**Kick-off: robot axis servo motor with holding brake and resolver**

Our customer builds six-axis industrial robots and needs a motor for one arm axis. We supply 20,000 a year and renegotiate the price every year. It is a middle-priced product: unit cost matters, but a failed axis stops a production line.

**Performance**
- 6 Nm at stall, 4.7 Nm at 3,000 rpm, 18 Nm peak, from a 400 V drive (560 V link).
- The brake holds at least 12 Nm with its supply off, without play, and opens on 24 V and at most 1 A.
- The drive reads a resolver (7 V, 10 kHz) and a Pt1000 in the winding.
- Shaft load: 500 N across at the middle of the output end, 200 N along it either way. Bearing life 15,000 h at 3,000 rpm under these loads.

**Fit**
- Flange IEC FF130: 110 j6 spigot, four M8 screws with 16 mm washers, on an aluminium arm.
- Output end 24 j6 x 50, keyed, M8 centre thread. A coupling up to 90 mm across runs against its shoulder, in the flange plane.
- At most 140 mm wide, 225 mm behind the flange, 115 mm above the axis; 9.5 kg.
- Two M23 connectors on top, for cables that come from the flange side.
- With the brake on, a technician turns the shaft from the rear with a 12 mm socket, through an opening that the customer closes with his M32 x 1.5 cap.

**Environment and service**
- 40 °C, still air, no coolant. IP65 with cap and plugs fitted; gearbox oil at the front.
- Bearings and brake must be replaceable without disturbing the stator's wiring.

We have our own winding, machining, press and assembly shops, and regular suppliers of castings, forgings, mouldings, turned parts, rubber, magnets, bearings and electrical components.

---

**What the loads ask for**

Rated power is 4.7 Nm × 314 rad/s = 1,480 W. The bearings sit 17 and 144 mm behind the flange face. With 500 N at 25 mm ahead of it, the front one carries 500 × 169/127 = 665 N and the rear one 165 N. The flange, output end and connectors are given. What remains open is how to build the frame, where to put the brake and how to get it out again.

**Five choices that shape the motor**

| Question | Taken | Alternative | Why it loses |
|---|---|---|---|
| Outer wall | Lamination stack, clamped between castings | Aluminium tube round the stack | At 134 mm it fits the 140, but 4 mm of wall adds 0.25 kg, a bored shrink seat and a joint in the heat path |
| Fixed bearing | Rear, beside the brake | Front | The pack is stacked within half a sheet, ±0.25 mm, and that error would enter a 0.25 mm brake gap |
| Front journal | 30 mm | 25 mm | Leaves the 24 mm output end a shoulder of only 0.5 mm a side |
| Brake | Permanent magnet, flat-spring armature | Spring-applied disc on a splined hub | The spline has play |
| Brake and sensor leads | Plug that mates as the rear shield closes | Leads through the joint | They must be threaded and parted at each brake change |

From the flange rearward come the front shield (28 mm), stack (46), brake housing (62), rear shield and cover. Four M5 x 145 bolts pull everything up to the rear shield together. Their seats lie 160 mm behind the flange and they enter the front shield by 12 mm.

**Making 6 Nm in a 72 mm bore**

The rotor has eight magnets, 3.5 mm thick, under a 0.3 mm glass band. At 70.6 mm across it leaves a running gap of 0.7 mm. The rear register's play can put its rear bearing up to 0.07 mm off centre.

With 36 slots, 216 turns a phase and an estimated 0.95 T in the gap, flux per pole is 2 × 0.95 × 0.046 × 0.0357/4 = 0.78 mWb. That gives about 1.34 Nm/A, so stall needs 4.5 A and peak, with a little saturation, about 14 A. The line voltage at 3,000 rpm is 1.34 × 314/√3 = 243 V. The link can feed 560/√2 = 396 V, which leaves room for the winding's own drop.

A 22 g magnet pulls outward with 0.022 × 0.033 × 314² = 72 N. Over its 1,000 mm² bed that is 0.07 MPa, where a magnet adhesive bears over 1 MPa even hot, so it holds and the band is a second safeguard.

**Getting the heat out**

In 0.85 mm wire, 4.5 A is 7.9 A/mm². The 680 g of copper then lose about 115 W when hot, and the open brake's coil 18 W. The skin is roughly 0.5 × 0.175 = 0.088 m², which makes 1,510 W/m². Still air alone, at about 16 W/m²K, would need a rise of some 94 K and put the skin at 134 °C, so the arm must take part of the heat through the flange. How much must be worked out before release, with the customer's figures for the arm. The slot film is polyester and should stay below about 130 °C, although the wire is class F. The Pt1000 in the rear winding head lets the drive trip; its lag at peak current is to be tested.

**Shaft, bearings and brake gap**

A 6006 floats at the front on a wave spring of 105 to 150 N. A 3203, a double-row angular-contact bearing 17.5 mm wide, is fixed at the rear. Its outer ring is clamped between the brake's spigot and an M42 x 1 retainer, its inner ring between the brake hub's shim and a KM3 nut. Neither the shield's nor the shaft's length therefore enters the gap. A shim sets it within 0.05 mm.

A 200 N forward pull beats the wave spring, moves the shaft through the rear bearing's end play and widens the brake gap. A 6203, 5.5 mm narrower, would add up to an estimated 0.19 mm. At 0.25 + 0.05 + 0.19 = 0.49 mm the brake may not close and the arm could fall. The 3203 adds about 0.03 mm at most, which makes 0.33 mm.

Rearward thrust, 200 N plus the spring's 150 N, is the worst case for the 3203: P = 0.63 × 165 + 1.24 × 350 = 540 N. With C = 14.3 kN, life is (14,300/540)³ million turns, or about 100,000 h. The 6006 carries P = 0.56 × 665 + 2.2 × 150 = 700 N. With C = 13.2 kN it lasts (13,200/700)³ million turns, or 37,000 h.

The brake is rated at 15 Nm, and at 24 V and 18 W it draws 0.75 A. Turning the shaft against it loads the 12 mm hexagon with 15,000/(0.19 × 12³) = 46 MPa; 42CrMo4 yields in shear only above 200 MPa.

**Keeping water and oil out**

A 30 x 45 x 5 fluororubber seal faces the gearbox. Seal, hub and ribs all lie at least 1 mm behind the shaft's shoulder, so the coupling turns free. The two rear joints close on metal stops. These squeeze the solid gasket from 1.5 to 1.2 mm, and the foam one from 2 to 1.35 mm because only two screws press it. Sealant closes both stack faces; resin and paint seal the sheets. Bonded washers seal the tie bolts.

**Pieces at 20,000 a year**

| Piece | Material | Process and what it asks |
|---|---|---|
| Front shield, brake housing, rear shield, cover | A380 | Die casting: draft, even walls, cored holes; fits, threads and most joint faces are cut |
| Stator and rotor sheets, 92 each | M400-50A, 0.5 mm | Progressive die |
| Balancing discs | Stainless 304 | Stamped; non-magnetic beside the magnets |
| Shaft | 42CrMo4 | Turned, milled, track hardened, ground |
| Bearing retainer | 11SMnPb30 | Turned from tube |
| Resolver clamp | Stainless spring steel 301 | Stamped flat |
| Slot liners and closures | PET film, 0.25 mm | Die-cut, folded hot |
| Gaskets | FKM; foam | Die-cut, self-adhesive |

Bearings, brake, resolver, magnets, seal, plugs, connectors and fasteners are bought. We wind the coils ourselves.

**Leads that never cross the rotor's way**

The phases rise from the rear winding head straight into the power connector. The earth lead ends on a bare seat in the housing, where a second lug bonds the stack. Brake and sensor pairs cross to the rear shield through the four-pole plug. A dowel lines up the shield before the plug meets its socket. Resolver leads loop under the cover to the signal connector. Both connector mouths face the flange, and they stand 31 mm apart sideways so that the signal cable passes the power connector.

**Assembly and a brake change**

1. Stack, weld, line, wind and impregnate the stator.
2. Build the rotor with front bearing, brake, rear bearing and rear shield on the bench, and gauge the brake gap there.
3. Set stator and housing on the front shield and wire the housing through its empty 105 mm bore.
4. Slide in the rotor group from the rear and tighten the tie bolts.
5. Fit seal, output key, resolver, signal connector and cover.

For service the rotor group comes out the same way, with both bearings and the brake. The output key must come out first, and the seal is renewed. Dowels and sealant keep the stator in place meanwhile.

**Check against the brief**

| Target | Verdict |
|---|---|
| 6 / 4.7 / 18 Nm, 3,000 rpm | Voltage suffices; the customer must confirm 4.5 A, and 14 A at peak, from his drive; heating at 40 °C is open: work out the arm's share, then test |
| Brake 12 Nm, 1 A, no play | Current met by rating: 0.75 A; no play, by riveted flat spring and pressed-on hub; the maker must state how much of the 15 Nm is left when hot, and the largest closing gap; closing under a forward pull, at a gap of up to 0.33 mm, to be tested |
| Resolver, Pt1000 | Met |
| Shaft loads, 15,000 h | Fatigue life met: 37,000 h at the front bearing, the shorter-lived one; grease life isn't shown, and must be worked out at the bearings' temperature |
| Flange, output end, coupling | Met; 1 mm free behind the coupling, 0.75 mm with the longest pack |
| 140 wide, 225 behind flange, 115 above axis | Met: 126, 208, 104 mm |
| 9.5 kg | Met: about 8.7 kg, adding up the pieces |
| M23 connectors, cables from flange side | Met |
| Hand turning, M32 x 1.5 cap | Turning met; the hexagon ends 8 mm inside the mouth, so if the customer's cap reaches in that far, the port must grow longer; he is to be asked |
| IP65, gearbox oil | To be tested, with cap, both plugs and oil at the seal |
| Brake and bearing change | Met |
| Unit cost | Not costed; due before release |

**Trade-offs still open**

- The stack's channels leave only about 4 mm round each flange screw's axis. A 6 mm hex key passes but the screw's head does not, so screws up to M8 x 20 are tilted in from the side. Whether that length suits his arm is a question for the customer.
- Polyester slot film gives up part of the wire's temperature margin. If the winding passes 130 °C, the film must become polyimide.

design.py (build123d, millimetres) builds the pieces and their assembly, and ends with product, the parts list, where each made piece names the folder of its shop programs. Its other words: bodies: what moves as one, the first standing still; joins: how the copies of a body hold; joints: a tree, each at 0 in the pose drawn; flexible: thin and springy; cables: drawn only; order: each copy with the way it comes from, and how far; show: about six seconds of the product at work; stands: false if it is held, hung or bolted down; mounted: what a wall, door or bench holds; part_of: the larger machine; in_place: wound, tied or threaded where it sits; yearly: how many are made in a year; spec: the ratings, loads, sizes and flows of such a product; drives: what moves each axis. Part 1 of 3:

FILE: design.py
"""Robot axis servo motor: 8 poles, 6 Nm at stall, 3,000 rpm, with holding brake and resolver.

Pieces on the motor's axis are built along +Z, which runs from the flange to the cover, with +Y toward the connectors.
Names that end in _Z are stations along that axis, measured from the flange face; only EAR_Z, EARTH_SEAT_Z and SEAT_Z start at the front face of their own casting.
"""
from functools import cache
from math import atan2, cos, degrees, radians, sin, sqrt, tan

from build123d import *


# ---- Outline of the body
WIDTH, ARM, ARM_R, ROOT_R = 126, 80, 5, 10.5
HALF = WIDTH / 2

# ---- Die casting
WALL, STOCK, BORE_STOCK, BLEND, CORE_R = 4, 0.5, 0.3, 1, 2.5
SKIN_DRAFT, CORE_DRAFT, SHORT_DRAFT = 1, 2, 3
LEAD_IN = 0.5

# ---- Threads
PITCH = {3: 0.5, 4: 0.7, 5: 0.8, 8: 1.25}
TAP_DRILL = {3: 2.5, 4: 3.3, 5: 4.2, 8: 6.8}
CLEAR = {3: 3.4, 4: 4.5, 5: 5.5}
DRILL_POINT, TAP_RUN_OUT, MOUTH = 140, 2.5, 0.2

# ---- Front shield; the flange is IEC 60072 FF130, form IM B5
FRONT_L, FLANGE_T, FLANGE_CORNERS, FLANGE_R = 28, 7, 155, 8
FLANGE_CIRCLE, FLANGE_HOLE = 130, 9
FRONT_ARM, FRONT_ROOT_R, FRONT_RIM = 79, 6.5, 3.5
BOLT_SEAT_R, BOLT_SEAT_WALL, BOLT_SEAT_BLEND = 8.2, 3, 4  # each channel widens round its hole for an ISO 7089 M8 washer
SPIGOT_D, SPIGOT_H, SPIGOT_BORE = 110, 3.5, 102  # 110 j6
FRONT_WALL_Z, FRONT_FLOOR_Z, FRONT_RIBS, RIB_T, RIB_H = 3.5, 7, 8, 3, 2
SEAL_HUB_D, FRONT_HUB_D, SHOULDER_BORE = 54, 63, 39
SEAL_D, SEAL_W, SEAL_LIP, SEAL_LIP_Z, SEAL_TRACK_D = 45, 5, 0.2, 1.3, 29.9  # 30 x 45 x 5 on an h11 track
SEAL_Z = 1  # seal, hub and ribs lie this far or more behind the shaft's shoulder, so that a pinion or coupling turns free
SPRING_Z, SPRING_H, SPRING_T, SPRING_PRESS = 7.5, 3, 0.7, 0.2
SPRING_D, SPRING_BORE, SPRING_WAVES, SPRING_FREE = 54, 46, 3, 5.3  # presses with 105 to 150 N
FRONT_BEARING, REAR_BEARING = (30, 55, 13), (17, 40, 17.5)  # 6006 and double-row 3203, both with clearance C3: bore, outside, width
BALLS, BALL = 9, 0.14  # a ball's radius is this share of outside less bore
RING_LAND, BEARING_RECESS = 2.5, 0.4  # the shields lie this far inside the outer ring's rim, and behind its faces
FRONT_BEARING_Z = SPRING_Z + SPRING_H
FRONT_HUB_Z = FRONT_BEARING_Z + FRONT_BEARING[2]

# ---- Tie bolts and dowels
TIE_M, TIE_L, TIE_THREAD, TIE_CIRCLE, TIE_ANGLE, TIE_TAP, TIE_BOSS = 5, 145, 22, 126, 30, 13.5, 13
TIE_CORE, DOWEL_CORE = (8, 9.5), (5, 16)  # pockets under the bosses: across, deep
TIE_WASHER = (5.7, 10, 1)  # a steel ring with a bonded lip: bore, outside, thickness
TIE_FLANGE_T, TIE_SEAT_D = 1.2, 10.5  # the head's flange covers the ring, which lies on a bare spot face: 155 MPa at 5.5 kN
DOWEL_D, DOWEL_L, DOWEL_AT, DOWEL_BOSS, DOWEL_DEPTH = 5, 60, (58, -20), 8.5, 8
DOWEL_SEAT, DOWEL_FIT = 4.98, 5.05  # reamed: the front shield grips the dowels, stack and housing slide on them
DOWEL_SLOT, DOWEL_CORE_X = 0.6, 56.8  # the housing's second hole is a slot that much longer, which takes up the error of pitch
CLOCK_D, CLOCK_L, CLOCK_AT, CLOCK_BOSS, CLOCK_DEPTH, CLOCK_SOCKET = 4, 10, (-31, -54), 10.6, 5.5, 4
CLOCK_SEAT, CLOCK_FIT = 3.98, 4.05  # reamed: the housing grips this dowel, the rear shield slides on it
WASHER_D, WASHER_T = 9, 0.8  # captive on the M4 screws

# ---- Stator: 36 slots, two layers, 216 turns a phase of 0.85 wire, in star; 1.34 Nm/A and 243 V at 3,000 rpm when hot
# Both packs are stacked to length under the press, within half a sheet, so the count varies with the coil; the usual count is drawn
SHEET_T, SHEETS, STACK_INSET = 0.5, 92, 0.2
STACK_Z, STACK_L = FRONT_L, SHEETS * SHEET_T
STATOR_BORE, SLOTS, TOOTH_W, SLOT_MOUTH = 72, 36, 3.4, 2
SLOT_TOP, SLOT_FLOOR = 37, 50.5  # the slot's ends are radii
FILM_T, FILM_OVER, CLOSURE_NOSE, CLOSURE_LAP = 0.25, 2.5, 36.7, 3  # the closure is a U whose legs lap the liner's
LINER_PLAY = 0.11  # a side, since the sheets line up to 0.2
LINER_TOP, FILM_L = SLOT_TOP + LINER_PLAY, STACK_L + 2 * FILM_OVER
HEAD_BORE, HEAD_D, HEAD_GAP, HEAD_L, HEAD_R = 75.4, 101.5, 3, 15, 5
LACES, LACE_W, LACE_T = 18, 1.5, 0.4
SENSOR_D, SENSOR_L, SENSOR_RADIUS, SENSOR_ANGLE, SENSOR_SUNK = 3, 10, 46, 86, 1  # buried in the rear head
HEAD_OFFSET = STACK_L / 2 + HEAD_GAP + HEAD_L / 2
SENSOR_Z = STACK_Z + STACK_L + HEAD_GAP + HEAD_L - SENSOR_SUNK
BOND_AT, BOND_FOOT, BOND_TURN = (-52, 28), (7, 4, 0.5), 135  # the tab that earths the stack

# ---- Brake housing
HOUSING_Z, HOUSING_L = STACK_Z + STACK_L, 62
HOUSING_DRAFT, HOUSING_CORE_DRAFT = 0.6, 1.3
TIE_WAY = 8.6  # the core keeps rib and fillets off each tie bolt: this wide at the open end, 6 at the flange
HOUSING_FLANGE_T, HOUSING_BORE, REGISTER_D, REGISTER_DEPTH, REGISTER_PLAY = 6, 105, 112, 3, 0.1  # the register is H7/e7
EAR_Z = HOUSING_L - HOUSING_FLANGE_T  # two ears reach into the rear bore here, for the earth screw and the inner plug
EARTH_M, EARTH_L, EARTH_RADIUS, EARTH_ANGLE, EARTH_BOSS, EARTH_H, EARTH_SEAT_D = 4, 10, 47.3, 135, 9, 9, 10
EARTH_SEAT_Z, EARTH_TAP = EAR_Z - BORE_STOCK, EARTH_H + 2 * PITCH[EARTH_M]
LUG_D, LUG_T, LUG_REACH, LUG_BARREL, LUG_L = 8, 0.8, 10.5, 3.4, 8

# ---- Inner plug and socket, four poles: they mate as the rear shield goes home, so that no lead crosses that joint
LINK_Y, LINK_PITCH, LINK_BODY, LINK_FLANGE, LINK_TAIL = 47.3, 2.5, (11, 4), (17, 6, 1), 7.5
LINK_NOSE, LINK_SHROUD, LINK_PLAY, LINK_KEY = 5.4, 5.4, 0.15, 1.2  # both stop short, since their seats are as cast
LATCH_X, LATCH_T, LATCH_W, LATCH_BARB, LATCH_TIP, LATCH_ROOM = 6.8, 0.5, 3, 0.5, 2, 0.3
LINK_WINDOW, LINK_EAR, LINK_SLIT = (14, 4.5), (21, 42.5), 4  # the ear's width and inner edge; the plug's leads go in through a slit

# ---- Gaskets: narrow, so that the screws close each joint down to its metal stop
GASKET_INSET = 0.6
SHIELD_GAP, SHIELD_GASKET_T, SHIELD_BAND = 1.2, 1.5, 4  # solid rubber, squeezed 20%
COVER_GAP, COVER_GASKET_T, COVER_BAND = 1.35, 2, 3.4  # foam, squeezed by a third, since two screws must seal four corners

# ---- Rear shield; its own sizes start at the face that carries the brake
SHIELD_Z = HOUSING_Z + HOUSING_L - REGISTER_DEPTH
SHIELD_FACE = REGISTER_DEPTH + SHIELD_GAP
SHIELD_L, SHIELD_WALL = SHIELD_FACE + 38, SHIELD_FACE + WALL
POCKET, POCKET_R, POCKET_FLOOR, POCKET_WALL, POCKET_CORE = 14, 5, 27, 3.5, 9
REAR_HUB_D, DISH_TOP, DISH_FOOT, DISH_SHIFT, DISH_H = 50, 66, 83, 5, 24.5
SEAT_Z, SEAT_RING_D, CLAMP_GAP = DISH_H + WALL, 60, 0.4
CLAMP_M, CLAMP_L, CLAMP_CIRCLE, CLAMP_BOSS, CLAMP_D, CLAMP_T = 3, 8, 62, 8, 71, 1.2
CLAMP_BORE, TONGUE_W = 54, 10
RETAINER_M, RETAINER_PITCH, RETAINER_BORE, RETAINER_H, RETAINER_CHAMFER, RETAINER_SLOT = 42, 1, 35, 7, 0.7, (3, 2)  # M42 x 1
RETAINER_RELIEF = (42.4, 18.5, 21)  # the thread's run-out in the shield: diameter, from, to
GROMMET_HOLE, GROMMET_D, GROMMET_BORE, GROMMET_RIM, GROMMET_AT = 5, 7, 3.2, 1, (-15, 45.5)
VARISTOR_D, VARISTOR_T, VARISTOR_AT, VARISTOR_LEGS = 11, 3, (-6, 159), 5  # on the inside of the top wall: across the body, along the axis

# ---- Cover
COVER_Z = SHIELD_Z + SHIELD_L + COVER_GAP
COVER_WALL, COVER_DRAFT, COVER_EDGE_R, COVER_BLEND = 3, 1.5, 2, 1.5
WING_H, ARCH_H, ARCH_END_H = 11, 20, 9
PORT_STEP_D, PORT_STEP_H, PORT_NECK_D, PORT_H = 41, 23.5, 36, 31
PORT_M, PORT_PITCH, PORT_THREAD_L, PORT_ROOM = 32, 1.5, 10, 34  # M32 x 1.5; the robot runs with a blanking cap in it, which this motor comes without
COVER_M, COVER_SCREW_L, COVER_CIRCLE, COVER_ANGLE, COVER_TAP = 5, 16, 130, 150, 11
RECESS, RECESS_R, RECESS_FLOOR = 12.5, 6, 7
STOP_D, SCREW_LAND, SCREW_LAND_R = 9, RECESS + COVER_WALL, RECESS_R + COVER_WALL
TAB_W, TAB_T, TAB_H, TAB_X, TAB_PLAY = 14, 2, 3.5, -8, 0.3

# ---- Shaft; the output end is IEC 60072, 24 j6 x 50
OUTPUT_D, OUTPUT_L, OUTPUT_M, OUTPUT_TAP, OUTPUT_CENTRE = 24, 50, 8, 15, 12.2
OUTPUT_KEY, OUTPUT_KEY_Z, OUTPUT_KEY_DEPTH = (8, 7, 32), -25, 4  # DIN 6885 A
BRAKE_KEY, BRAKE_KEY_Z, BRAKE_KEY_DEPTH = (6, 6, 20), 106, 3.5  # DIN 6885 A
COLLAR_D, CORE_SEAT_D, CORE_PRESS, WAIST_D = 35, 28, 0.06, 26
BRAKE_SEAT_D, BRAKE_SEAT_Z, SEAT_PRESS = 20, 90, 0.01
RELIEF_W, RELIEF_DEPTH, KEY_PRESS = 2, 0.3, 0.03  # the keyways are P9
NUT_M, NUT_PITCH, NUT_D, NUT_H, NUT_RELIEF_D = 17, 1, 28, 5, 15.5  # KM3
LOCK_D, LOCK_RING_D, LOCK_T, LOCK_TABS, LOCK_TAB_W, LOCK_SLOT_DEPTH = 32, 24, 1, 11, 4, 1.5  # MB3
RESOLVER_SEAT_D, RESOLVER_PLAY, GRIP_D, GRIP_W, GRIP_Z, GRIP_WAVES = 15, 0.03, 13.5, 10, 167.5, 15
HEX_AF, HEX_BLANK, HEX_Z, HEX_L, HEX_M, HEX_TAP, HEX_CENTRE = 12, 14, 189.5, 10, 5, 12, 8.1  # takes a 12 mm socket
SHAFT_ANGLE = -3

# ---- Rotor: 0.7 of running gap over the band
POLES, CORE_AF, CORE_LIP, CORE_HOLE, CORE_HOLE_CIRCLE = 8, 63, 0.7, 9, 44
MAGNET_W, MAGNET_D, MAGNET_PLAY, BAND_T = 22, 70, 0.2, 0.3
MAGNET_L = STACK_L - SHEET_T  # goes between the discs of the shortest pack
DISC_D, DISC_T, DISC_HOLES, DISC_HOLE, DISC_CIRCLE = 68, 2.5, 12, 5, 52

# ---- Brake: permanent magnets close it, 24 V opens it; drawn open
# Its body rests on the fixed bearing's outer ring and its hub on the inner ring, so no size of shield or shaft enters the gap.
BRAKE_D, BRAKE_L, BRAKE_BORE, BRAKE_SPIGOT, BRAKE_GAP = 82, 32.5, 36, 2, 0.25
BRAKE_M, BRAKE_SCREW_L, BRAKE_CIRCLE, BRAKE_TAP, BRAKE_BOSS = 4, 35, 72, 9, 10
COIL_BORE, COIL_D, COIL_L, COIL_SUNK = 50, 68, 19, 1.5
ARMATURE_D, ARMATURE_BORE, ARMATURE_T, FLAT_SPRING_T = 80, 42, 4.5, 0.5
HUB_FLANGE_D, HUB_NECK_D, HUB_NOSE_D = 64, 34, 24
GAP_SHIM = (17.1, 24, 0.3)  # DIN 988, 0.1 to 0.5 by gauge: sets the gap within 0.05, with the bearing's own play taken up rearward
TERMINAL, TERMINAL_H, TERMINAL_Z = (10, 6, 12), 40.4, 118
BRAKE_Z = SHIELD_Z - BRAKE_L
REAR_BEARING_Z = SHIELD_Z + BRAKE_SPIGOT
SHIM_Z, LOCK_Z = REAR_BEARING_Z - GAP_SHIM[2], REAR_BEARING_Z + REAR_BEARING[2]
HUB_FLANGE_T = BRAKE_Z - BRAKE_GAP - ARMATURE_T - FLAT_SPRING_T - BRAKE_SEAT_Z

# ---- Resolver, size 21
RESOLVER_Z = SHIELD_Z + SEAT_Z
RESOLVER_D, RESOLVER_COLLAR, RESOLVER_BODY, RESOLVER_BORE, RESOLVER_L = 52.4, 6, 48, 36.6, 20
RESOLVER_ROTOR_D, RESOLVER_ROTOR_L, SLEEVE_D, SLEEVE_MOUTH, SLEEVE_L = 36, 21, 20, 17, 24.5
SLEEVE_Z = RESOLVER_Z - 1.5
POST_H, TONGUE_BORE = SEAT_Z + RESOLVER_COLLAR - CLAMP_GAP, RESOLVER_BODY + 0.4
CLAMP_TAP = POST_H - DISH_H + 3 * PITCH[CLAMP_M]
TRIM_D, TRIM_DEPTH, TRIM_RADIUS, TRIM_ANGLES = 3.5, 1.5, 13.5, (-20, -57)  # two balancing drillings in the rotor's end

# ---- Connectors, M23 x 1: across the body, along the axis, and how far the mouth stands ahead
POWER_X, POWER_Z, POWER_REACH = -13.5, 90, 41
SIGNAL_X, SIGNAL_Z, SIGNAL_REACH = 17.5, 155, 46
PAD_Y, PAD_W, PAD_RIB, PAD_RIB_Y, LEAD_HOLE = 64, 30, 6, 55.3, 18
FOOT_W, FOOT_T, FOOT_PITCH, FOOT_M, FOOT_SCREW_L, FOOT_TAP = 28, 3, 22.6, 3, 8, 6
SIGNAL_CORE, SIGNAL_CORE_AT = 5, (SIGNAL_X + FOOT_PITCH / 2 + 1, 57)  # a pocket behind the pad's outer rib
PEDESTAL_H, SWIVEL_H, ELBOW_D, ELBOW_H, ELBOW_TOP, ELBOW_BORE = 9, 10.5, 26.5, 25, 40, 16
BARREL_D, BARREL_L, CREST_W, CREST_FALL, FOOT_NOTCH = 27, 23.5, 11, 2, 11.6
FLANK_W, FLANK_DROP, FLUTE_R, FLUTES, FLUTE_ANGLE, FLUTE_STEP = 22.5, 8.2, 0.4, 3, 32, 9
LID_W, LID_FACE_W, LID_FOOT_W, LID_TOP, LID_SHOULDER, LID_KNEE, LID_FOOT = 24, 18.5, 10, 10.5, 5, -7, -13
LID_CROWN, LID_BULGE, LID_BEVEL, LID_SCREW_Y, LID_SCREW_D, SEAM_Y, SEAM_W = 14, 2, 3.5, -9, 6.6, 2, 0.4
SEAM_BOW, CREST_BOSS_D, CREST_BOSS_Y, ARROW, ARROW_Y, MARK_DEPTH, LID_TAB_W = 5.5, 4.5, 0.5, 3, 19.5, 0.3, 3.5
THREAD_D, THREAD_L, NOSE_D, NOSE_BORE, SHANK_L = 23, 7, 21, 19, 8
NECK_D, INSERT_L, TAIL_Y, CONTACT_L = 20, 13, 13.5, 25
O_RING, O_RING_GROOVE = (20, 1.5), 1.2
POWER_PIN, SIGNAL_PIN, EARTH_FIRST, FINGER_T = 2, 1, 1.5, 0.5  # the earth contact is longer, and mates first

# ---- Labels, on top: across the body, along the axis
LABEL, LABEL_AT, STICKER_D, STICKER_AT, LABEL_T = (58, 28), (2, 47), 18, (-5, 12), 0.1


def polar(radius, angle):
    return radius * cos(radians(angle)), radius * sin(radians(angle))


def slope(angle):
    return tan(radians(angle))


FLANGE_HOLES = [polar(FLANGE_CIRCLE / 2, 45 + 90 * k) for k in range(4)]
TIES = [polar(TIE_CIRCLE / 2, TIE_ANGLE + 90 * k) for k in range(4)]
DOWELS = [DOWEL_AT, (-DOWEL_AT[0], -DOWEL_AT[1])]
COVER_SCREWS = [polar(COVER_CIRCLE / 2, COVER_ANGLE + 180 * k) for k in range(2)]
BRAKE_SCREWS = [polar(BRAKE_CIRCLE / 2, 45 + 90 * k) for k in range(4)]
CLAMP_SCREWS = [polar(CLAMP_CIRCLE / 2, 90 + 120 * k) for k in range(3)]
EARTH_AT, SENSOR_AT = polar(EARTH_RADIUS, EARTH_ANGLE), polar(SENSOR_RADIUS, SENSOR_ANGLE)
DOWEL_CORES = [(x * DOWEL_CORE_X / DOWEL_AT[0], y) for x, y in DOWELS]
DOWEL_LINE = degrees(atan2(DOWEL_AT[1], DOWEL_AT[0]))
LINK_POLES = [(k - 1.5) * LINK_PITCH for k in range(4)]
FOOT_SCREWS = [(i * FOOT_PITCH / 2, j * FOOT_PITCH / 2) for i in (-1, 1) for j in (-1, 1)]
TIE_CORNERS = [(HALF, ARM / 2), (-ARM / 2, HALF), (-HALF, -ARM / 2), (ARM / 2, -HALF)]
COVER_CORNERS = [(-HALF, ARM / 2), (HALF, -ARM / 2)]
POWER_PINS = {name: polar(5, 270 + 60 * k) for k, name in enumerate(("1", "2", "PE", "4", "5", "6"))}
SIGNAL_PINS = [polar(6, 10 + 40 * k) for k in range(9)] + [polar(2.3, 90 + 120 * k) for k in range(3)]
ON_FLOOR = (Align.CENTER, Align.CENTER, Align.MIN)
HANGING = (Align.CENTER, Align.CENTER, Align.MAX)


# ---------------------------------------------------------------- Sketches and features that pieces share
def cross_corners(inset=0, arm=ARM, root_r=ROOT_R):
    """The twelve corners of the body's outline, each with its radius."""
    far, near = HALF - inset, arm / 2 - inset
    tip, root = max(ARM_R - inset, CORE_R + 1), root_r + inset
    quarter = [(far, near, tip), (near, near, root), (near, far, tip)]
    return [(x * c - y * s, x * s + y * c, r) for c, s in ((1, 0), (0, 1), (-1, 0), (0, -1)) for x, y, r in quarter]


def rounded_polygon(corners):
    """A sketch through corners (x, y) or (x, y, radius)."""
    with BuildSketch() as sketch:
        Polygon(*[corner[:2] for corner in corners], align=None)
        for x, y, *radius in corners:
            if radius:
                fillet(sketch.vertices().sort_by_distance((x, y, 0))[0], radius[0])
    return sketch.sketch


def cross(inset=0, arm=ARM, root_r=ROOT_R):
    return rounded_polygon(cross_corners(inset, arm, root_r))


def corner_patches(corners, reach, radius):
    """Rounded squares that reach in from corners of the arms."""
    with BuildSketch() as sketch:
        with Locations(*corners):
            RectangleRounded(2 * reach, 2 * reach, radius)
    return sketch.sketch


def half_section(corners):
    """Half of a round piece, through (radius, z) or (radius, z, corner radius), to revolve about Z."""
    return Plane.XZ * rounded_polygon(corners)


def drafted(sketch, start, end, draft):
    """The sketch, laid at z = start and drawn to z = end, narrowing by the draft."""
    with BuildPart() as prism:
        for face in sketch.faces():
            extrude(Plane.XY.offset(start) * (face if face.normal_at().Z > 0 else -face), amount=abs(end - start), taper=draft)
        if end < start:
            mirror(about=Plane.XY.offset(start), mode=Mode.REPLACE)
    return prism.part


def cone(d, start, end, draft, at=((0, 0),)):
    """Bosses or core pins: d across at z = start, narrowing by the draft toward z = end."""
    tip = d / 2 - abs(end - start) * slope(draft)
    low, high = (d / 2, tip) if end > start else (tip, d / 2)
    with BuildPart() as cones:
        with Locations(*[(x, y, min(start, end)) for x, y in at]):
            Cone(low, high, abs(end - start), align=ON_FLOOR)
    return cones.part


def blended(core, z, radius=BLEND):
    """A core with the edges of its end face at z rounded."""
    with BuildPart() as rounded:
        add(core)
        fillet([edge for edge in rounded.edges() if abs(edge.bounding_box().min.Z - z) + abs(edge.bounding_box().max.Z - z) < 0.01], radius)
    return rounded.part


def drill_depth(size, depth):
    return depth + TAP_RUN_OUT * PITCH[size]


def drill_tip(d):
    return d / 2 / slope(DRILL_POINT / 2)


def tapped_hole(size, depth):
    """A blind tapped hole with its chamfer and the drill's point, going down from z = 0."""
    r, core, floor = size / 2, TAP_DRILL[size] / 2, drill_depth(size, depth)
    with BuildPart() as hole:
        revolve(half_section([(0, 0), (0, -floor - drill_tip(2 * core)), (core, -floor), (core, -depth), (r, -depth), (r, -MOUTH), (r + MOUTH, 0)]), Axis.Z)
    return hole.part


def pilot_drill(d):
    return round(d - 0.2, 1)


def reamed_hole(d, depth):
    """A blind reamed hole with its lead-in; the pilot drill goes 1 deeper."""
    r, core = d / 2, pilot_drill(d) / 2
    with BuildPart() as hole:
        revolve(half_section([(0, 0), (0, -depth - 1 - drill_tip(2 * core)), (core, -depth - 1), (core, -depth), (r, -depth), (r, -0.3), (r + 0.3, 0)]), Axis.Z)
    return hole.part


def revolved(*profile):
    with BuildPart() as solid:
        revolve(half_section(profile), Axis.Z)
    return solid.part


def on_pad(x, z):
    """The plane of a connector's pad, with its origin on the connector's axis."""
    return Plane((x, PAD_Y, z), x_dir=(1, 0, 0), z_dir=(0, 1, 0))


def pad_outline(x):
    with BuildSketch() as sketch:
        with Locations((x, PAD_Y + 2 * STOCK - 0.1)):
            Rectangle(PAD_W + 1, WALL, align=(Align.CENTER, Align.MAX))
    return sketch.sketch


def pad_ribs(x):
    """Two ribs under a pad, which take the screws of the connector's foot."""
    with BuildSketch() as sketch:
        with Locations(*[(x + side * FOOT_PITCH / 2, PAD_RIB_Y) for side in (-1, 1)]):
            RectangleRounded(PAD_RIB, 2 * PAD_RIB, BLEND, align=(Align.CENTER, Align.MIN))
    return sketch.sketch


def connector_seat(x, z):
    """What the mill takes off for a connector: the pad's stock, the hole for the leads, four tapped holes."""
    with BuildPart() as swarf:
        with Locations(on_pad(x, z)):
            Box(2 * PAD_W, 2 * PAD_W, 2, align=ON_FLOOR)
            Cylinder(LEAD_HOLE / 2, PAD_Y - PAD_RIB_Y + 2, align=HANGING)
            Cone(LEAD_HOLE / 2, LEAD_HOLE / 2 + LEAD_IN, LEAD_IN, align=HANGING)
            with Locations(*FOOT_SCREWS):
                add(tapped_hole(FOOT_M, FOOT_TAP))
    return swarf.part


def core_outline(room, *bosses):
    """The room in a casting, less its bosses, with rounded corners."""
    with BuildSketch() as sketch:
        add(room)
        for boss in bosses:
            add(boss, mode=Mode.SUBTRACT)
        offset(amount=-CORE_R)
        offset(amount=CORE_R)
    return sketch.sketch


def dowel_bosses():
    with BuildSketch() as sketch:
        with Locations(*[(x + (DOWEL_BOSS / 2 if x > 0 else -DOWEL_BOSS / 2), y) for x, y in DOWELS]):
            SlotOverall(2 * DOWEL_BOSS, DOWEL_BOSS)
    return sketch.sketch


def link_window(start, end):
    """The window in which the inner plug or its socket latches: wide at start, where it goes in."""
    grown = 2 * WALL * slope(SHORT_DRAFT)
    with BuildSketch() as sketch:
        with Locations((0, LINK_Y)):
            RectangleRounded(LINK_WINDOW[0] + grown, LINK_WINDOW[1] + grown, 0.6)
    return drafted(sketch.sketch, start, end, SHORT_DRAFT)


# ---------------------------------------------------------------- Castings
def front_outline(rim=0, seat_wall=0):
    """The front shield's body, or with its walls the room in it: the channels widen round the flange's holes."""
    with BuildSketch() as sketch:
        add(cross(rim, FRONT_ARM, FRONT_ROOT_R))
        with Locations(*FLANGE_HOLES):
            Circle(BOLT_SEAT_R + seat_wall, mode=Mode.SUBTRACT)
        if not rim:
            fillet(sketch.vertices(Select.LAST), BOLT_SEAT_BLEND)
    return sketch.sketch


@cache
def front_shield_casting():
    corner = FLANGE_CORNERS / sqrt(2) - HALF
    octagon = [(HALF, corner), (corner, HALF), (-corner, HALF), (-HALF, corner)]
    floor, rim = FRONT_FLOOR_Z, FRONT_L + STOCK
    with BuildPart() as casting:
        add(drafted(rounded_polygon([(s * x, s * y, FLANGE_R) for s in (1, -1) for x, y in octagon]), -STOCK, FLANGE_T, SKIN_DRAFT))
        add(drafted(front_outline(), -STOCK, rim, SKIN_DRAFT))
        # room for the winding head, with bosses for tie bolts and dowels
        room = core_outline(front_outline(FRONT_RIM, BOLT_SEAT_WALL), corner_patches(TIE_CORNERS, TIE_BOSS, 4.5), dowel_bosses())
        add(blended(drafted(room, rim, floor, CORE_DRAFT) - cone(FRONT_HUB_D + 1.5, floor, FRONT_HUB_Z + STOCK, CORE_DRAFT), floor), mode=Mode.SUBTRACT)
        # spigot, ribbed recess and seal hub
        add(cone(SPIGOT_D + 2 * STOCK + 0.2, -STOCK, -SPIGOT_H - STOCK, SHORT_DRAFT))
        with BuildPart(mode=Mode.SUBTRACT) as recess:
            add(cone(SPIGOT_BORE, -SPIGOT_H - STOCK, FRONT_WALL_Z, SHORT_DRAFT + 1))
            add(cone(SEAL_HUB_D, FRONT_WALL_Z, SEAL_Z - STOCK, SHORT_DRAFT + 1), mode=Mode.SUBTRACT)
            with BuildSketch(mode=Mode.PRIVATE) as ribs:
                with PolarLocations((SPIGOT_BORE + SEAL_HUB_D) / 4, FRONT_RIBS):
                    Rectangle((SPIGOT_BORE - SEAL_HUB_D) / 2 + 3, RIB_T)
            add(drafted(ribs.sketch, FRONT_WALL_Z, FRONT_WALL_Z - RIB_H, 2 * SHORT_DRAFT), mode=Mode.SUBTRACT)
            fillet(recess.edges().group_by(Axis.Z)[-1], BLEND)
        # cored seats and leads for the drills
        add(blended(cone(FRONT_BEARING[1] - 2 * BORE_STOCK, FRONT_HUB_Z + STOCK, SPRING_Z + STOCK, 1.5), SPRING_Z + STOCK), mode=Mode.SUBTRACT)
        add(blended(cone(SEAL_D - 2 * BORE_STOCK, SEAL_Z - STOCK, SEAL_Z + SEAL_W - STOCK, SHORT_DRAFT), SEAL_Z + SEAL_W - STOCK), mode=Mode.SUBTRACT)
        add(cone(SHOULDER_BORE - 2 * BORE_STOCK, SEAL_Z + SEAL_W - STOCK, SPRING_Z + STOCK, SHORT_DRAFT), mode=Mode.SUBTRACT)
        add(cone(FLANGE_HOLE - 2 * BORE_STOCK, -STOCK, FLANGE_T, SHORT_DRAFT, FLANGE_HOLES), mode=Mode.SUBTRACT)
        add(cone(TAP_DRILL[TIE_M] - 0.1, rim, FRONT_L - TIE_TAP, SHORT_DRAFT - 0.4, TIES), mode=Mode.SUBTRACT)
        add(cone(DOWEL_D - 0.6, rim, FRONT_L - DOWEL_DEPTH, SHORT_DRAFT, DOWELS), mode=Mode.SUBTRACT)
        for (d, depth), places in ((TIE_CORE, TIES), (DOWEL_CORE, DOWELS)):
            add(blended(cone(d, -STOCK, depth, SHORT_DRAFT, places), depth), mode=Mode.SUBTRACT)
    return casting.part


def make_front_shield():
    spigot, seal, seat, hole, c = SPIGOT_D / 2, SEAL_D / 2, FRONT_BEARING[1] / 2, SHOULDER_BORE / 2, LEAD_IN
    with BuildPart() as shield:
        add(front_shield_casting())
        # flange face and spigot
        add(revolved((0, -9), (WIDTH, -9), (WIDTH, 0), (spigot, 0), (spigot, c - SPIGOT_H), (spigot - c, -SPIGOT_H), (0, -SPIGOT_H)), mode=Mode.SUBTRACT)
        # seats of seal and bearing, and the face that meets the stack
        add(revolved((0, 0), (SEAL_HUB_D / 2 + 1, 0), (SEAL_HUB_D / 2 + 1, SEAL_Z), (seal + c, SEAL_Z), (seal, SEAL_Z + c),
                        (seal, SEAL_Z + SEAL_W), (hole, SEAL_Z + SEAL_W), (hole, SPRING_Z),
                        (seat, SPRING_Z), (seat, FRONT_HUB_Z - c), (seat + c, FRONT_HUB_Z), (FRONT_HUB_D / 2 + 2, FRONT_HUB_Z),
                        (FRONT_HUB_D / 2 + 2, FRONT_L), (WIDTH, FRONT_L), (WIDTH, FRONT_L + 2), (0, FRONT_L + 2)), mode=Mode.SUBTRACT)
        with Locations(*FLANGE_HOLES):
            Cylinder(FLANGE_HOLE / 2, FLANGE_T, align=ON_FLOOR, mode=Mode.SUBTRACT)
        with Locations(Plane.XY.offset(FRONT_L)):
            with Locations(*TIES):
                add(tapped_hole(TIE_M, TIE_TAP), mode=Mode.SUBTRACT)
            with Locations(*DOWELS):
                add(reamed_hole(DOWEL_SEAT, DOWEL_DEPTH), mode=Mode.SUBTRACT)
    return shield.part


def housing_ears():
    """They hang on the rear flange, where a driver and a finger reach them through its bore."""
    with BuildSketch() as earth:
        with Locations(Rot(0, 0, EARTH_ANGLE) * Pos(EARTH_RADIUS + EARTH_BOSS / 2, 0)):
            SlotOverall(2 * EARTH_BOSS, EARTH_BOSS)
        Circle(HALF - WALL, mode=Mode.INTERSECT)
    with BuildSketch() as plug:
        with Locations((0, LINK_EAR[1])):
            RectangleRounded(LINK_EAR[0], HALF - 2 - LINK_EAR[1], 2, align=(Align.CENTER, Align.MIN))
            Rectangle(LINK_SLIT, 2 * (LINK_Y - LINK_EAR[1]), mode=Mode.SUBTRACT)
    with BuildPart() as ears:
        add(drafted(earth.sketch, EAR_Z, EAR_Z - EARTH_H, SHORT_DRAFT))
        add(drafted(plug.sketch, EAR_Z, EAR_Z - WALL, SHORT_DRAFT))
        add(link_window(EAR_Z, EAR_Z - WALL), mode=Mode.SUBTRACT)
    return ears.part


@cache
def housing_casting():
    floor, back = EAR_Z, HOUSING_L + STOCK
    with BuildPart() as casting:
        add(drafted(cross(), -STOCK, back, HOUSING_DRAFT))
        add(drafted(pad_outline(POWER_X), -STOCK, POWER_Z - HOUSING_Z + PAD_W / 2, SKIN_DRAFT))
        # room for winding head and brake, closed by a flange at the rear
        room = core_outline(cross(WALL - 0.3), dowel_bosses(), pad_ribs(POWER_X))
        add(blended(drafted(room, -STOCK, floor, HOUSING_CORE_DRAFT), floor, 0.8), mode=Mode.SUBTRACT)
        add(cone(TIE_WAY, -STOCK, floor, HOUSING_CORE_DRAFT, TIES), mode=Mode.SUBTRACT)
        add(housing_ears())
        ledge = HOUSING_L - REGISTER_DEPTH + STOCK
        add(blended(cone(REGISTER_D - 2 * BORE_STOCK, back, ledge, SHORT_DRAFT + 2), ledge), mode=Mode.SUBTRACT)
        add(cone(HOUSING_BORE + 0.8, back, floor, SHORT_DRAFT), mode=Mode.SUBTRACT)
        add(cone(CLEAR[TIE_M] + 0.9, back, floor, SHORT_DRAFT, TIES), mode=Mode.SUBTRACT)
        add(cone(DOWEL_D - 0.6, -STOCK, DOWEL_DEPTH, SHORT_DRAFT, DOWELS), mode=Mode.SUBTRACT)
        add(cone(DOWEL_CORE[0], back, back - DOWEL_CORE[1], SHORT_DRAFT, DOWEL_CORES), mode=Mode.SUBTRACT)
        add(cone(CLOCK_D - 0.5, back, floor, SHORT_DRAFT, [CLOCK_AT]), mode=Mode.SUBTRACT)
    return casting.part


def make_brake_housing():
    register, c = REGISTER_D / 2, LEAD_IN
    with BuildPart() as housing:
        add(housing_casting())
        add(revolved((0, -2), (WIDTH, -2), (WIDTH, 0), (0, 0)), mode=Mode.SUBTRACT)
        # the rear shield's lip bottoms in this register, which sets the gasket's squeeze
        add(revolved((0, HOUSING_L - REGISTER_DEPTH), (register, HOUSING_L - REGISTER_DEPTH), (register, HOUSING_L - c), (register + c, HOUSING_L),
                        (WIDTH, HOUSING_L), (WIDTH, HOUSING_L + 2), (0, HOUSING_L + 2)), mode=Mode.SUBTRACT)
        add(connector_seat(POWER_X, POWER_Z - HOUSING_Z), mode=Mode.SUBTRACT)
        with Locations(*DOWELS):
            add(reamed_hole(DOWEL_FIT, DOWEL_DEPTH), rotation=(180, 0, 0), mode=Mode.SUBTRACT)
        with BuildSketch():
            with Locations(DOWELS[1]):
                SlotOverall(DOWEL_FIT + DOWEL_SLOT, DOWEL_FIT, rotation=DOWEL_LINE)
        extrude(amount=DOWEL_DEPTH, mode=Mode.SUBTRACT)
        # the earth lugs' seat is spot-faced, and masked from the paint
        with Locations((*EARTH_AT, EARTH_SEAT_Z)):
            Cylinder(EARTH_SEAT_D / 2, 1, align=ON_FLOOR, mode=Mode.SUBTRACT)
            add(tapped_hole(EARTH_M, EARTH_TAP), mode=Mode.SUBTRACT)
        with Locations((*CLOCK_AT, HOUSING_L)):
            add(reamed_hole(CLOCK_SEAT, CLOCK_SOCKET), mode=Mode.SUBTRACT)
    return housing.part


@cache
def rear_shield_casting():
    parting, rim, hub, lip = SHIELD_FACE - STOCK, SHIELD_L + STOCK, REAR_HUB_D / 2, HOUSING_BORE / 2
    top, foot, lean = DISH_TOP / 2, DISH_FOOT / 2, slope(CORE_DRAFT)
    with BuildPart() as casting:
        add(drafted(cross(), parting, rim, SKIN_DRAFT))
        add(drafted(pad_outline(SIGNAL_X), parting, rim, SKIN_DRAFT))
        # room for the resolver
        room = core_outline(cross(WALL), corner_patches(TIE_CORNERS, POCKET + POCKET_WALL, POCKET_R + POCKET_WALL), corner_patches(COVER_CORNERS, SCREW_LAND, SCREW_LAND_R), pad_ribs(SIGNAL_X))
        add(blended(drafted(room, rim, SHIELD_WALL, CORE_DRAFT), SHIELD_WALL, 0.8), mode=Mode.SUBTRACT)
        add(cone(CLOCK_BOSS, SHIELD_WALL, SHIELD_FACE + CLOCK_DEPTH + WALL, SHORT_DRAFT, [CLOCK_AT]))
        # register lip, and the dished wall that carries bearing, brake and resolver
        add(cone(REGISTER_D + 2 * STOCK + 0.2, parting, -STOCK, SHORT_DRAFT))
        skirt, crown, seat = foot + DISH_SHIFT / 2, top + DISH_SHIFT / 2, SEAT_RING_D / 2
        add(revolved((0, SHIELD_FACE), (skirt + 1, SHIELD_FACE), (skirt + 1, SHIELD_WALL), (skirt, SHIELD_WALL, BLEND), (crown, SEAT_Z),
                        (seat + 0.4, SEAT_Z, BLEND), (seat, POST_H + STOCK), (0, POST_H + STOCK)))
        add(cone(CLAMP_BOSS + 0.8, SEAT_Z, POST_H + STOCK, SHORT_DRAFT, CLAMP_SCREWS))
        add(cone(BRAKE_BOSS + 1, SHIELD_WALL, SEAT_Z, CORE_DRAFT, BRAKE_SCREWS))
        with BuildPart(mode=Mode.SUBTRACT):
            add(revolved((hub, -STOCK), (lip, -STOCK), (lip - 0.4, SHIELD_FACE, BLEND), (foot, SHIELD_FACE, BLEND), (top, DISH_H, BLEND), (hub + DISH_H * lean, DISH_H, BLEND)))
            add(cone(BRAKE_BOSS + 1.5, DISH_H, -STOCK, CORE_DRAFT + 0.5, BRAKE_SCREWS), mode=Mode.SUBTRACT)
        # pockets for the heads of the tie bolts, cored from below
        add(drafted(corner_patches(TIE_CORNERS, POCKET, POCKET_R), rim, POCKET_FLOOR + BORE_STOCK, SHORT_DRAFT), mode=Mode.SUBTRACT)
        add(cone(POCKET_CORE, parting, POCKET_FLOOR - WALL - 1, CORE_DRAFT + 0.2, TIES), mode=Mode.SUBTRACT)
        add(cone(CLEAR[TIE_M] + 0.7, POCKET_FLOOR - WALL - 1, POCKET_FLOOR + BORE_STOCK, SHORT_DRAFT + 1, TIES), mode=Mode.SUBTRACT)
        # cored seats and holes
        add(cone(POCKET_CORE - 2, parting, SHIELD_L - COVER_TAP - 6, CORE_DRAFT + 0.5, COVER_SCREWS), mode=Mode.SUBTRACT)
        add(cone(TAP_DRILL[COVER_M] - 0.2, rim, rim - 12, SHORT_DRAFT, COVER_SCREWS), mode=Mode.SUBTRACT)
        add(cone(CLOCK_D - 0.5, parting, SHIELD_FACE + CLOCK_DEPTH + 0.5, SHORT_DRAFT + 0.5, [CLOCK_AT]), mode=Mode.SUBTRACT)
        add(cone(SIGNAL_CORE, parting, SHIELD_WALL - STOCK, 2 * SHORT_DRAFT, [SIGNAL_CORE_AT]), mode=Mode.SUBTRACT)
        add(blended(cone(RESOLVER_D - 2 * BORE_STOCK, POST_H + STOCK, SEAT_Z + STOCK, SHORT_DRAFT), SEAT_Z + STOCK), mode=Mode.SUBTRACT)
        add(cone(REAR_BEARING[1] - 2 * BORE_STOCK, -STOCK, RETAINER_RELIEF[1], CORE_DRAFT), mode=Mode.SUBTRACT)
        add(cone(REAR_BEARING[1] + 0.4, SEAT_Z + STOCK, RETAINER_RELIEF[1], CORE_DRAFT), mode=Mode.SUBTRACT)
        for start in (-STOCK, SEAT_Z + STOCK):
            add(cone(CLEAR[BRAKE_M] + 1.4, start, SEAT_Z / 2, SHORT_DRAFT - 0.4, BRAKE_SCREWS), mode=Mode.SUBTRACT)
        add(cone(GROMMET_HOLE + 0.4, SHIELD_WALL, SHIELD_FACE, SHORT_DRAFT + 2, [GROMMET_AT]), mode=Mode.SUBTRACT)
        add(link_window(SHIELD_FACE, SHIELD_WALL), mode=Mode.SUBTRACT)
    return casting.part


def make_rear_shield():
    lip, bore, tapped, seat, c = (REGISTER_D - REGISTER_PLAY) / 2, REAR_BEARING[1] / 2, RETAINER_M / 2, RESOLVER_D / 2, LEAD_IN
    relief, near, far = RETAINER_RELIEF
    with BuildPart() as shield:
        add(rear_shield_casting())
        # register, bearing seat, the retainer's thread, resolver seat
        add(revolved((0, -2), (WIDTH, -2), (WIDTH, SHIELD_FACE), (lip, SHIELD_FACE), (lip, c), (lip - c, 0), (0, 0)), mode=Mode.SUBTRACT)
        add(revolved((0, 0), (bore + c, 0), (bore, c), (bore, near), (relief / 2, near), (relief / 2, far), (tapped, far),
                        (tapped, SEAT_Z), (seat, SEAT_Z), (seat, POST_H - c), (seat + c, POST_H), (CLAMP_D / 2 + 1, POST_H), (CLAMP_D / 2 + 1, SHIELD_L),
                        (WIDTH, SHIELD_L), (WIDTH, SHIELD_L + 2), (0, SHIELD_L + 2)), mode=Mode.SUBTRACT)
        add(connector_seat(SIGNAL_X, SIGNAL_Z - SHIELD_Z), mode=Mode.SUBTRACT)
        with Locations(*[(x, y, SHIELD_L) for x, y in COVER_SCREWS]):
            add(tapped_hole(COVER_M, COVER_TAP), mode=Mode.SUBTRACT)
        with Locations(*[(x, y, POST_H) for x, y in CLAMP_SCREWS]):
            add(tapped_hole(CLAMP_M, CLAMP_TAP), mode=Mode.SUBTRACT)
        with Locations((*CLOCK_AT, SHIELD_FACE)):
            add(reamed_hole(CLOCK_FIT, CLOCK_DEPTH), rotation=(180, 0, 0), mode=Mode.SUBTRACT)
        # spot faces for the sealing washers, masked from the paint
        with Locations(*[(x, y, POCKET_FLOOR) for x, y in TIES]):
            Cylinder(TIE_SEAT_D / 2, SHIELD_L - POCKET_FLOOR, align=ON_FLOOR, mode=Mode.SUBTRACT)
    return shield.part


def cover_shape(inset, draft, edge):
    """The cover's outside, or with an inset its room: an arched band between two flat wings."""
    with BuildPart() as band:
        with BuildSketch():
            RectangleRounded(ARM - 2 * inset, WIDTH - 2 * inset, max(ARM_R - inset, CORE_R + 1))
        extrude(amount=ARCH_H + 1, taper=draft)
        with BuildSketch(Plane.YZ):
            radius = (HALF**2 + (ARCH_H - ARCH_END_H) ** 2) / (2 * (ARCH_H - ARCH_END_H))
            with Locations((0, ARCH_H - radius)):
                Circle(radius - inset)
        extrude(amount=HALF, both=True, mode=Mode.INTERSECT)
        fillet(band.faces().sort_by(Axis.Z)[-1].edges(), edge)
    with BuildPart() as shape:
        with BuildSketch():
            add(cross(inset))
            Rectangle(2 * WIDTH, ARM + 2 * ROOT_R - 4, mode=Mode.INTERSECT)
        extrude(amount=WING_H - inset, taper=draft)
        fillet(shape.faces().sort_by(Axis.Z)[-1].edges(), edge)
        add(band.part)
    return shape.part


def wing_blends():
    """The fillets between the cover's band and its wings; they run out toward the channels."""
    top, low, half = WING_H + 2 * COVER_BLEND, WING_H - 1, ARM / 2
    root, head = (half - z * slope(COVER_DRAFT) for z in (WING_H, top))
    with BuildPart() as blends:
        with BuildSketch(Plane.XZ):
            add(rounded_polygon([(root, WING_H, COVER_BLEND), (head, top), (head - 1, top), (head - 1, low), (root + COVER_BLEND + 0.3, low), (root + COVER_BLEND + 0.3, WING_H)]))
            mirror(about=Plane.YZ)
        extrude(amount=HALF, both=True)
        with BuildSketch(Plane.YZ):
            Polygon((-half - 4, low), (half + 4, low), (half - 8, top), (8 - half, top), align=None)
        extrude(amount=HALF, both=True, mode=Mode.INTERSECT)
    return blends.part


@cache
def cover_casting():
    neck = PORT_H - PORT_THREAD_L
    with BuildPart() as room:
        add(cover_shape(COVER_WALL, SHORT_DRAFT, BLEND))
        # lands that press the gasket round the bolt pockets, and seats for the screws
        with BuildPart(mode=Mode.SUBTRACT):
            add(drafted(corner_patches(TIE_CORNERS, POCKET + POCKET_WALL + 0.7, POCKET_R + POCKET_WALL), ARCH_H - 4, -1, SHORT_DRAFT))
            add(drafted(corner_patches(TIE_CORNERS, POCKET + 0.7, POCKET_R), -1, ARCH_H - 4, SHORT_DRAFT), mode=Mode.SUBTRACT)
        add(drafted(corner_patches(COVER_CORNERS, SCREW_LAND, SCREW_LAND_R), WING_H, -1, SHORT_DRAFT), mode=Mode.SUBTRACT)
    with BuildPart() as casting:
        add(cover_shape(0, COVER_DRAFT, COVER_EDGE_R))
        step, r = PORT_STEP_D / 2, PORT_NECK_D / 2
        add(revolved((0, ARCH_H - 2), (step + 0.2, ARCH_H - 2), (step, PORT_STEP_H, 0.6), (r, PORT_STEP_H, 0.6), (r - 0.25, PORT_H + STOCK), (0, PORT_H + STOCK)))
        fillet([edge for edge in casting.edges(Select.NEW) if edge.geom_type == GeomType.BSPLINE], COVER_BLEND)
        add(wing_blends())
        add(room.part, mode=Mode.SUBTRACT)
        add(blended(cone(PORT_ROOM + 0.6, ARCH_H - 5, neck, SHORT_DRAFT), neck), mode=Mode.SUBTRACT)
        add(cone(PORT_M - PORT_PITCH - 2 * BORE_STOCK, neck, PORT_H + STOCK, SHORT_DRAFT), mode=Mode.SUBTRACT)
        add(drafted(corner_patches(COVER_CORNERS, RECESS, RECESS_R), WING_H + 1, RECESS_FLOOR, SHORT_DRAFT), mode=Mode.SUBTRACT)
        # the screws clamp through two stops, which set the gasket's squeeze
        add(cone(STOP_D, 0, -COVER_GAP, 2 * SHORT_DRAFT, COVER_SCREWS))
        add(cone(CLEAR[COVER_M] + 1, -COVER_GAP, RECESS_FLOOR, SHORT_DRAFT + 0.5, COVER_SCREWS), mode=Mode.SUBTRACT)
        # four tabs locate the cover in the rear shield
        outer = HALF - WALL - TAB_PLAY
        with BuildPart(mode=Mode.PRIVATE) as tab:
            with BuildSketch(Plane.YZ.offset(TAB_X)):
                Polygon((outer - TAB_T, -TAB_H), (outer - 0.4, -TAB_H), (outer, 0), (outer + 1.5, 0), (outer + 1.5, WING_H - COVER_WALL + 0.5), (outer - TAB_T - 0.7, WING_H - COVER_WALL + 0.5), align=None)
            extrude(amount=TAB_W / 2, both=True)
            with BuildSketch(Plane.XZ):
                with Locations((TAB_X, -TAB_H)):
                    Polygon((-TAB_W / 2 + 0.8, 0), (TAB_W / 2 - 0.8, 0), (TAB_W / 2, WING_H + 2), (-TAB_W / 2, WING_H + 2), align=None)
            extrude(amount=WIDTH, both=True, mode=Mode.INTERSECT)
        with PolarLocations(0, 4):
            add(tab.part)
    return casting.part


def make_cover():
    r, neck = PORT_M / 2, PORT_H - PORT_THREAD_L
    with BuildPart() as cover:
        add(cover_casting())
        add(revolved((0, neck - 1), (r, neck - 1), (r, PORT_H - MOUTH), (r + MOUTH, PORT_H), (PORT_NECK_D, PORT_H), (PORT_NECK_D, PORT_H + 2), (0, PORT_H + 2)), mode=Mode.SUBTRACT)
    return cover.part


# ---------------------------------------------------------------- Stator
SLOT_ANGLE = 180 / SLOTS
SLOT_SIN = sin(radians(SLOT_ANGLE))
SLOT_R = (SLOT_FLOOR * SLOT_SIN - TOOTH_W / 2) / (1 + SLOT_SIN)
CLOSURE_R = (CLOSURE_NOSE * SLOT_SIN - TOOTH_W / 2 - LINER_PLAY - FILM_T) / (1 - SLOT_SIN)
CLOSURE_END = CLOSURE_NOSE + CLOSURE_R * (1 - SLOT_SIN) + CLOSURE_LAP


def slot_half_width(x, inset=0):
    """Half the width of the slot that lies along +X, between parallel teeth."""
    return (x * SLOT_SIN - TOOTH_W / 2 - inset) / cos(radians(SLOT_ANGLE))


def slot_outline(top, inset=0):
    """A round-bottomed slot along +X, from the radius top outward."""
    r, centre = SLOT_R - inset, SLOT_FLOOR - SLOT_R
    x, y, w = centre - r * SLOT_SIN, r * cos(radians(SLOT_ANGLE)), slot_half_width(top, inset)
    with BuildSketch() as sketch:
        with BuildLine():
            Polyline((x, y), (top, w), (top, -w), (x, -y))
            ThreePointArc((x, -y), (centre + r, 0), (x, y))
        make_face()
    return sketch.sketch

def make_stator_lamination():
    with BuildPart() as sheet:
        with BuildSketch():
            add(cross(STACK_INSET))
            Circle(STATOR_BORE / 2, mode=Mode.SUBTRACT)
            with PolarLocations(0, SLOTS, SLOT_ANGLE):
                add(slot_outline(SLOT_TOP), mode=Mode.SUBTRACT)
            with PolarLocations(STATOR_BORE / 2, SLOTS, SLOT_ANGLE):
                Rectangle(3, SLOT_MOUTH, mode=Mode.SUBTRACT)
            with Locations(*TIES):
                Circle(CLEAR[TIE_M] / 2, mode=Mode.SUBTRACT)
            # reamed through the finished stack, in a jig that is centred in its bore
            with Locations(*DOWELS):
                Circle(DOWEL_FIT / 2, mode=Mode.SUBTRACT)
        extrude(amount=SHEET_T)
    return sheet.part


def make_slot_liner():
    with BuildPart() as liner:
        with BuildSketch():
            add(slot_outline(LINER_TOP, LINER_PLAY))
            add(slot_outline(LINER_TOP - 1, LINER_PLAY + FILM_T), mode=Mode.SUBTRACT)
        extrude(amount=FILM_L)
    return liner.part


def closure_outline(inside=0):
    """The closure's outer edge, or its inner one: its legs lie within the liner, and its round nose behind the tooth tips."""
    r, centre = CLOSURE_R - inside, CLOSURE_NOSE + CLOSURE_R
    x, y, w = centre - r * SLOT_SIN, r * cos(radians(SLOT_ANGLE)), slot_half_width(CLOSURE_END, LINER_PLAY + FILM_T + inside)
    with BuildSketch() as sketch:
        with BuildLine():
            Polyline((x, -y), (CLOSURE_END, -w), (CLOSURE_END, w), (x, y))
            ThreePointArc((x, y), (centre - r, 0), (x, -y))
        make_face()
    return sketch.sketch


def make_slot_closure():
    with BuildPart() as closure:
        with BuildSketch():
            add(closure_outline())
            add(closure_outline(FILM_T), mode=Mode.SUBTRACT)
        extrude(amount=FILM_L)
    return closure.part


def head_section(grown=0):
    """A winding head's section on the XZ plane, about z = 0."""
    with BuildSketch(Plane.XZ) as sketch:
        with Locations(((HEAD_D + HEAD_BORE) / 4, 0)):
            RectangleRounded((HEAD_D - HEAD_BORE) / 2 + 2 * grown, HEAD_L + 2 * grown, HEAD_R + grown)
    return sketch.sketch


def make_winding():
    """The coil sides in their slots and the two pressed heads, about the middle of the stack; its wires are one solid"""
    with BuildSketch() as coil_side:
        add(slot_outline(CLOSURE_END, LINER_PLAY + FILM_T))
        add(closure_outline(FILM_T))
    with BuildPart() as winding:
        with BuildSketch():
            with PolarLocations(0, SLOTS, SLOT_ANGLE):
                add(coil_side.sketch)
        extrude(amount=HEAD_OFFSET, both=True)
        for side in (-1, 1):
            revolve(Pos(0, 0, side * HEAD_OFFSET) * head_section(), Axis.Z)
        with Locations((*SENSOR_AT, HEAD_OFFSET + HEAD_L / 2)):
            Cylinder(SENSOR_D / 2, SENSOR_L + SENSOR_SUNK, align=HANGING, mode=Mode.SUBTRACT)
    return winding.part


def make_lacing():
    with BuildPart() as loop:
        revolve(head_section(LACE_T), Axis.Z, revolution_arc=2)
        revolve(head_section(), Axis.Z, revolution_arc=2, mode=Mode.SUBTRACT)
    with BuildPart() as lacing:
        Cylinder(HEAD_D / 2 + 2 * LACE_T, LACE_W)
        Cylinder(HEAD_D / 2 + LACE_T / 2, LACE_W, mode=Mode.SUBTRACT)
        with PolarLocations(0, LACES, -1):
            add(loop.part)
    return lacing.part


def make_sensor():
    with BuildPart() as sensor:
        Cylinder(SENSOR_D / 2, SENSOR_L, align=HANGING)
    return sensor.part


# ---------------------------------------------------------------- Rotor
COLLAR_Z = FRONT_BEARING_Z + FRONT_BEARING[2]
CORE_SEAT_Z = STACK_Z - DISC_T
WAIST_Z = STACK_Z + STACK_L + DISC_T + 1.5
JOURNAL_Z = SHIM_Z - 1.2
SHAFT_END_Z = HEX_Z + HEX_L
LOCK_SLOT_Z = LOCK_Z - 1.7
# Each step of the shaft: diameter, from, to
SHAFT_STEPS = {
    "output": (OUTPUT_D, -OUTPUT_L, 0),
    "seal track": (SEAL_TRACK_D, 0, SPRING_Z),
    "front journal": (FRONT_BEARING[0] + SEAT_PRESS, SPRING_Z, COLLAR_Z),
    "collar": (COLLAR_D, COLLAR_Z, CORE_SEAT_Z),
    "core seat": (CORE_SEAT_D, CORE_SEAT_Z, WAIST_Z),
    "waist": (WAIST_D, WAIST_Z, BRAKE_SEAT_Z),
    "brake seat": (BRAKE_SEAT_D + 2 * SEAT_PRESS, BRAKE_SEAT_Z, JOURNAL_Z),
    "rear journal": (REAR_BEARING[0] + SEAT_PRESS, JOURNAL_Z, LOCK_Z - LEAD_IN),
    "thread": (NUT_M, LOCK_Z - LEAD_IN, SLEEVE_Z),
    "resolver seat": (RESOLVER_SEAT_D - RESOLVER_PLAY, SLEEVE_Z, HEX_Z),
    "hexagon": (HEX_BLANK, HEX_Z, SHAFT_END_Z),
}
# Each groove: diameter, from, to
SHAFT_GROOVES = {
    "output relief": (OUTPUT_D - 2 * RELIEF_DEPTH, -RELIEF_W, 0),  # lets a hub seat on the shoulder
    "front relief": (FRONT_BEARING[0] - 2 * RELIEF_DEPTH, COLLAR_Z - RELIEF_W, COLLAR_Z),
    "core relief": (CORE_SEAT_D - 2 * RELIEF_DEPTH, CORE_SEAT_Z, CORE_SEAT_Z + 1),
    "brake relief": (BRAKE_SEAT_D - 2 * RELIEF_DEPTH, BRAKE_SEAT_Z, BRAKE_SEAT_Z + RELIEF_W),
    "journal relief": (REAR_BEARING[0] - 2 * RELIEF_DEPTH, JOURNAL_Z, JOURNAL_Z + RELIEF_W / 2),
    "thread relief": (NUT_RELIEF_D, LOCK_Z - RELIEF_W, LOCK_Z - 0.2),  # under the bearing, so that the washer lies on full thread
    "sleeve relief": (RESOLVER_SEAT_D - 2 * RELIEF_DEPTH, SLEEVE_Z, SLEEVE_Z + RELIEF_W),
    "tolerance ring": (GRIP_D, GRIP_Z, GRIP_Z + GRIP_W),
}
# Chamfer of each step, on its end that points away from the collar
SHAFT_CHAMFERS = {"output": 1, "seal track": 0.5, "front journal": 0.05, "core seat": 0.8, "waist": 0.3, "brake seat": 0.5, "rear journal": 0.1, "thread": 0.8, "resolver seat": 0.3, "hexagon": 1}


def keyway(d, z, key, depth, press=0):
    with BuildPart() as slot:
        with BuildSketch(Plane((0, d / 2 - depth, z), x_dir=(0, 0, 1), z_dir=(0, 1, 0))):
            SlotOverall(key[2], key[0] - press)
        extrude(amount=key[1])
    return slot.part


def centre_hole(size, depth, mouth):
    """A tapped hole with a 60 degree centre, like DIN 332 D but shorter."""
    with BuildPart() as hole:
        add(tapped_hole(size, depth))
        Cone(0, mouth / 2, mouth / 2 / slope(30), align=HANGING)
    return hole.part


def make_shaft():
    outline = [(0, -OUTPUT_L)]
    for name, (d, start, end) in SHAFT_STEPS.items():
        r, c = d / 2, SHAFT_CHAMFERS.get(name, 0)
        if not c:
            outline += [(r, start), (r, end)]
        elif end <= COLLAR_Z:
            outline += [(r - c, start), (r, start + c), (r, end)]
        else:
            outline += [(r, start), (r, end - c), (r - c, end)]
    with BuildPart() as shaft:
        revolve(half_section([*outline, (0, SHAFT_END_Z)]), Axis.Z)
        for d, start, end in SHAFT_GROOVES.values():
            add(revolved((d / 2, start), (COLLAR_D, start), (COLLAR_D, end), (d / 2, end)), mode=Mode.SUBTRACT)
        with BuildSketch(Plane.XY.offset(HEX_Z)):
            Circle(HEX_BLANK)
            RegularPolygon(HEX_AF / 2, 6, major_radius=False, rotation=30, mode=Mode.SUBTRACT)
        extrude(amount=HEX_L, mode=Mode.SUBTRACT)
        add(keyway(OUTPUT_D, OUTPUT_KEY_Z, OUTPUT_KEY, OUTPUT_KEY_DEPTH, KEY_PRESS), mode=Mode.SUBTRACT)
        add(keyway(BRAKE_SEAT_D, BRAKE_KEY_Z, BRAKE_KEY, BRAKE_KEY_DEPTH, KEY_PRESS), mode=Mode.SUBTRACT)
        add(keyway(NUT_M, (LOCK_SLOT_Z + HEX_Z + LOCK_TAB_W) / 2, (LOCK_TAB_W, 3, HEX_Z + LOCK_TAB_W - LOCK_SLOT_Z), LOCK_SLOT_DEPTH), mode=Mode.SUBTRACT)
        with Locations((0, 0, SHAFT_END_Z)):
            add(centre_hole(HEX_M, HEX_TAP, HEX_CENTRE), mode=Mode.SUBTRACT)
        with Locations((0, 0, -OUTPUT_L)):
            add(centre_hole(OUTPUT_M, OUTPUT_TAP, OUTPUT_CENTRE), rotation=(180, 0, 0), mode=Mode.SUBTRACT)
    return shaft.part


def core_corners():
    """An octagon with a shallow bed for a magnet on each side."""
    bed, lip, w = CORE_AF / 2, CORE_AF / 2 + CORE_LIP, MAGNET_W / 2 + MAGNET_PLAY
    side = [(lip, -w), (bed, -w), (bed, w), (lip, w), (lip, lip * slope(180 / POLES))]
    return [tuple(Vector(x, y).rotate(Axis.Z, k * 360 / POLES))[:2] for k in range(POLES) for x, y in side]


CORE_HOLES = [polar(CORE_HOLE_CIRCLE / 2, k * 360 / POLES) for k in range(POLES)]
BALANCE_HOLES = [polar(DISC_CIRCLE / 2, k * 360 / DISC_HOLES) for k in range(DISC_HOLES)]


def make_rotor_lamination():
    with BuildPart() as sheet:
        with BuildSketch():
            Polygon(*core_corners(), align=None)
            Circle((CORE_SEAT_D - CORE_PRESS) / 2, mode=Mode.SUBTRACT)
            with Locations(*CORE_HOLES):
                Circle(CORE_HOLE / 2, mode=Mode.SUBTRACT)
        extrude(amount=SHEET_T)
    return sheet.part


def make_balancing_disc():
    with BuildPart() as disc:
        with BuildSketch():
            Circle(DISC_D / 2)
            Circle((CORE_SEAT_D - CORE_PRESS) / 2, mode=Mode.SUBTRACT)
            with Locations(*BALANCE_HOLES):
                Circle(DISC_HOLE / 2, mode=Mode.SUBTRACT)
        extrude(amount=DISC_T)
    return disc.part
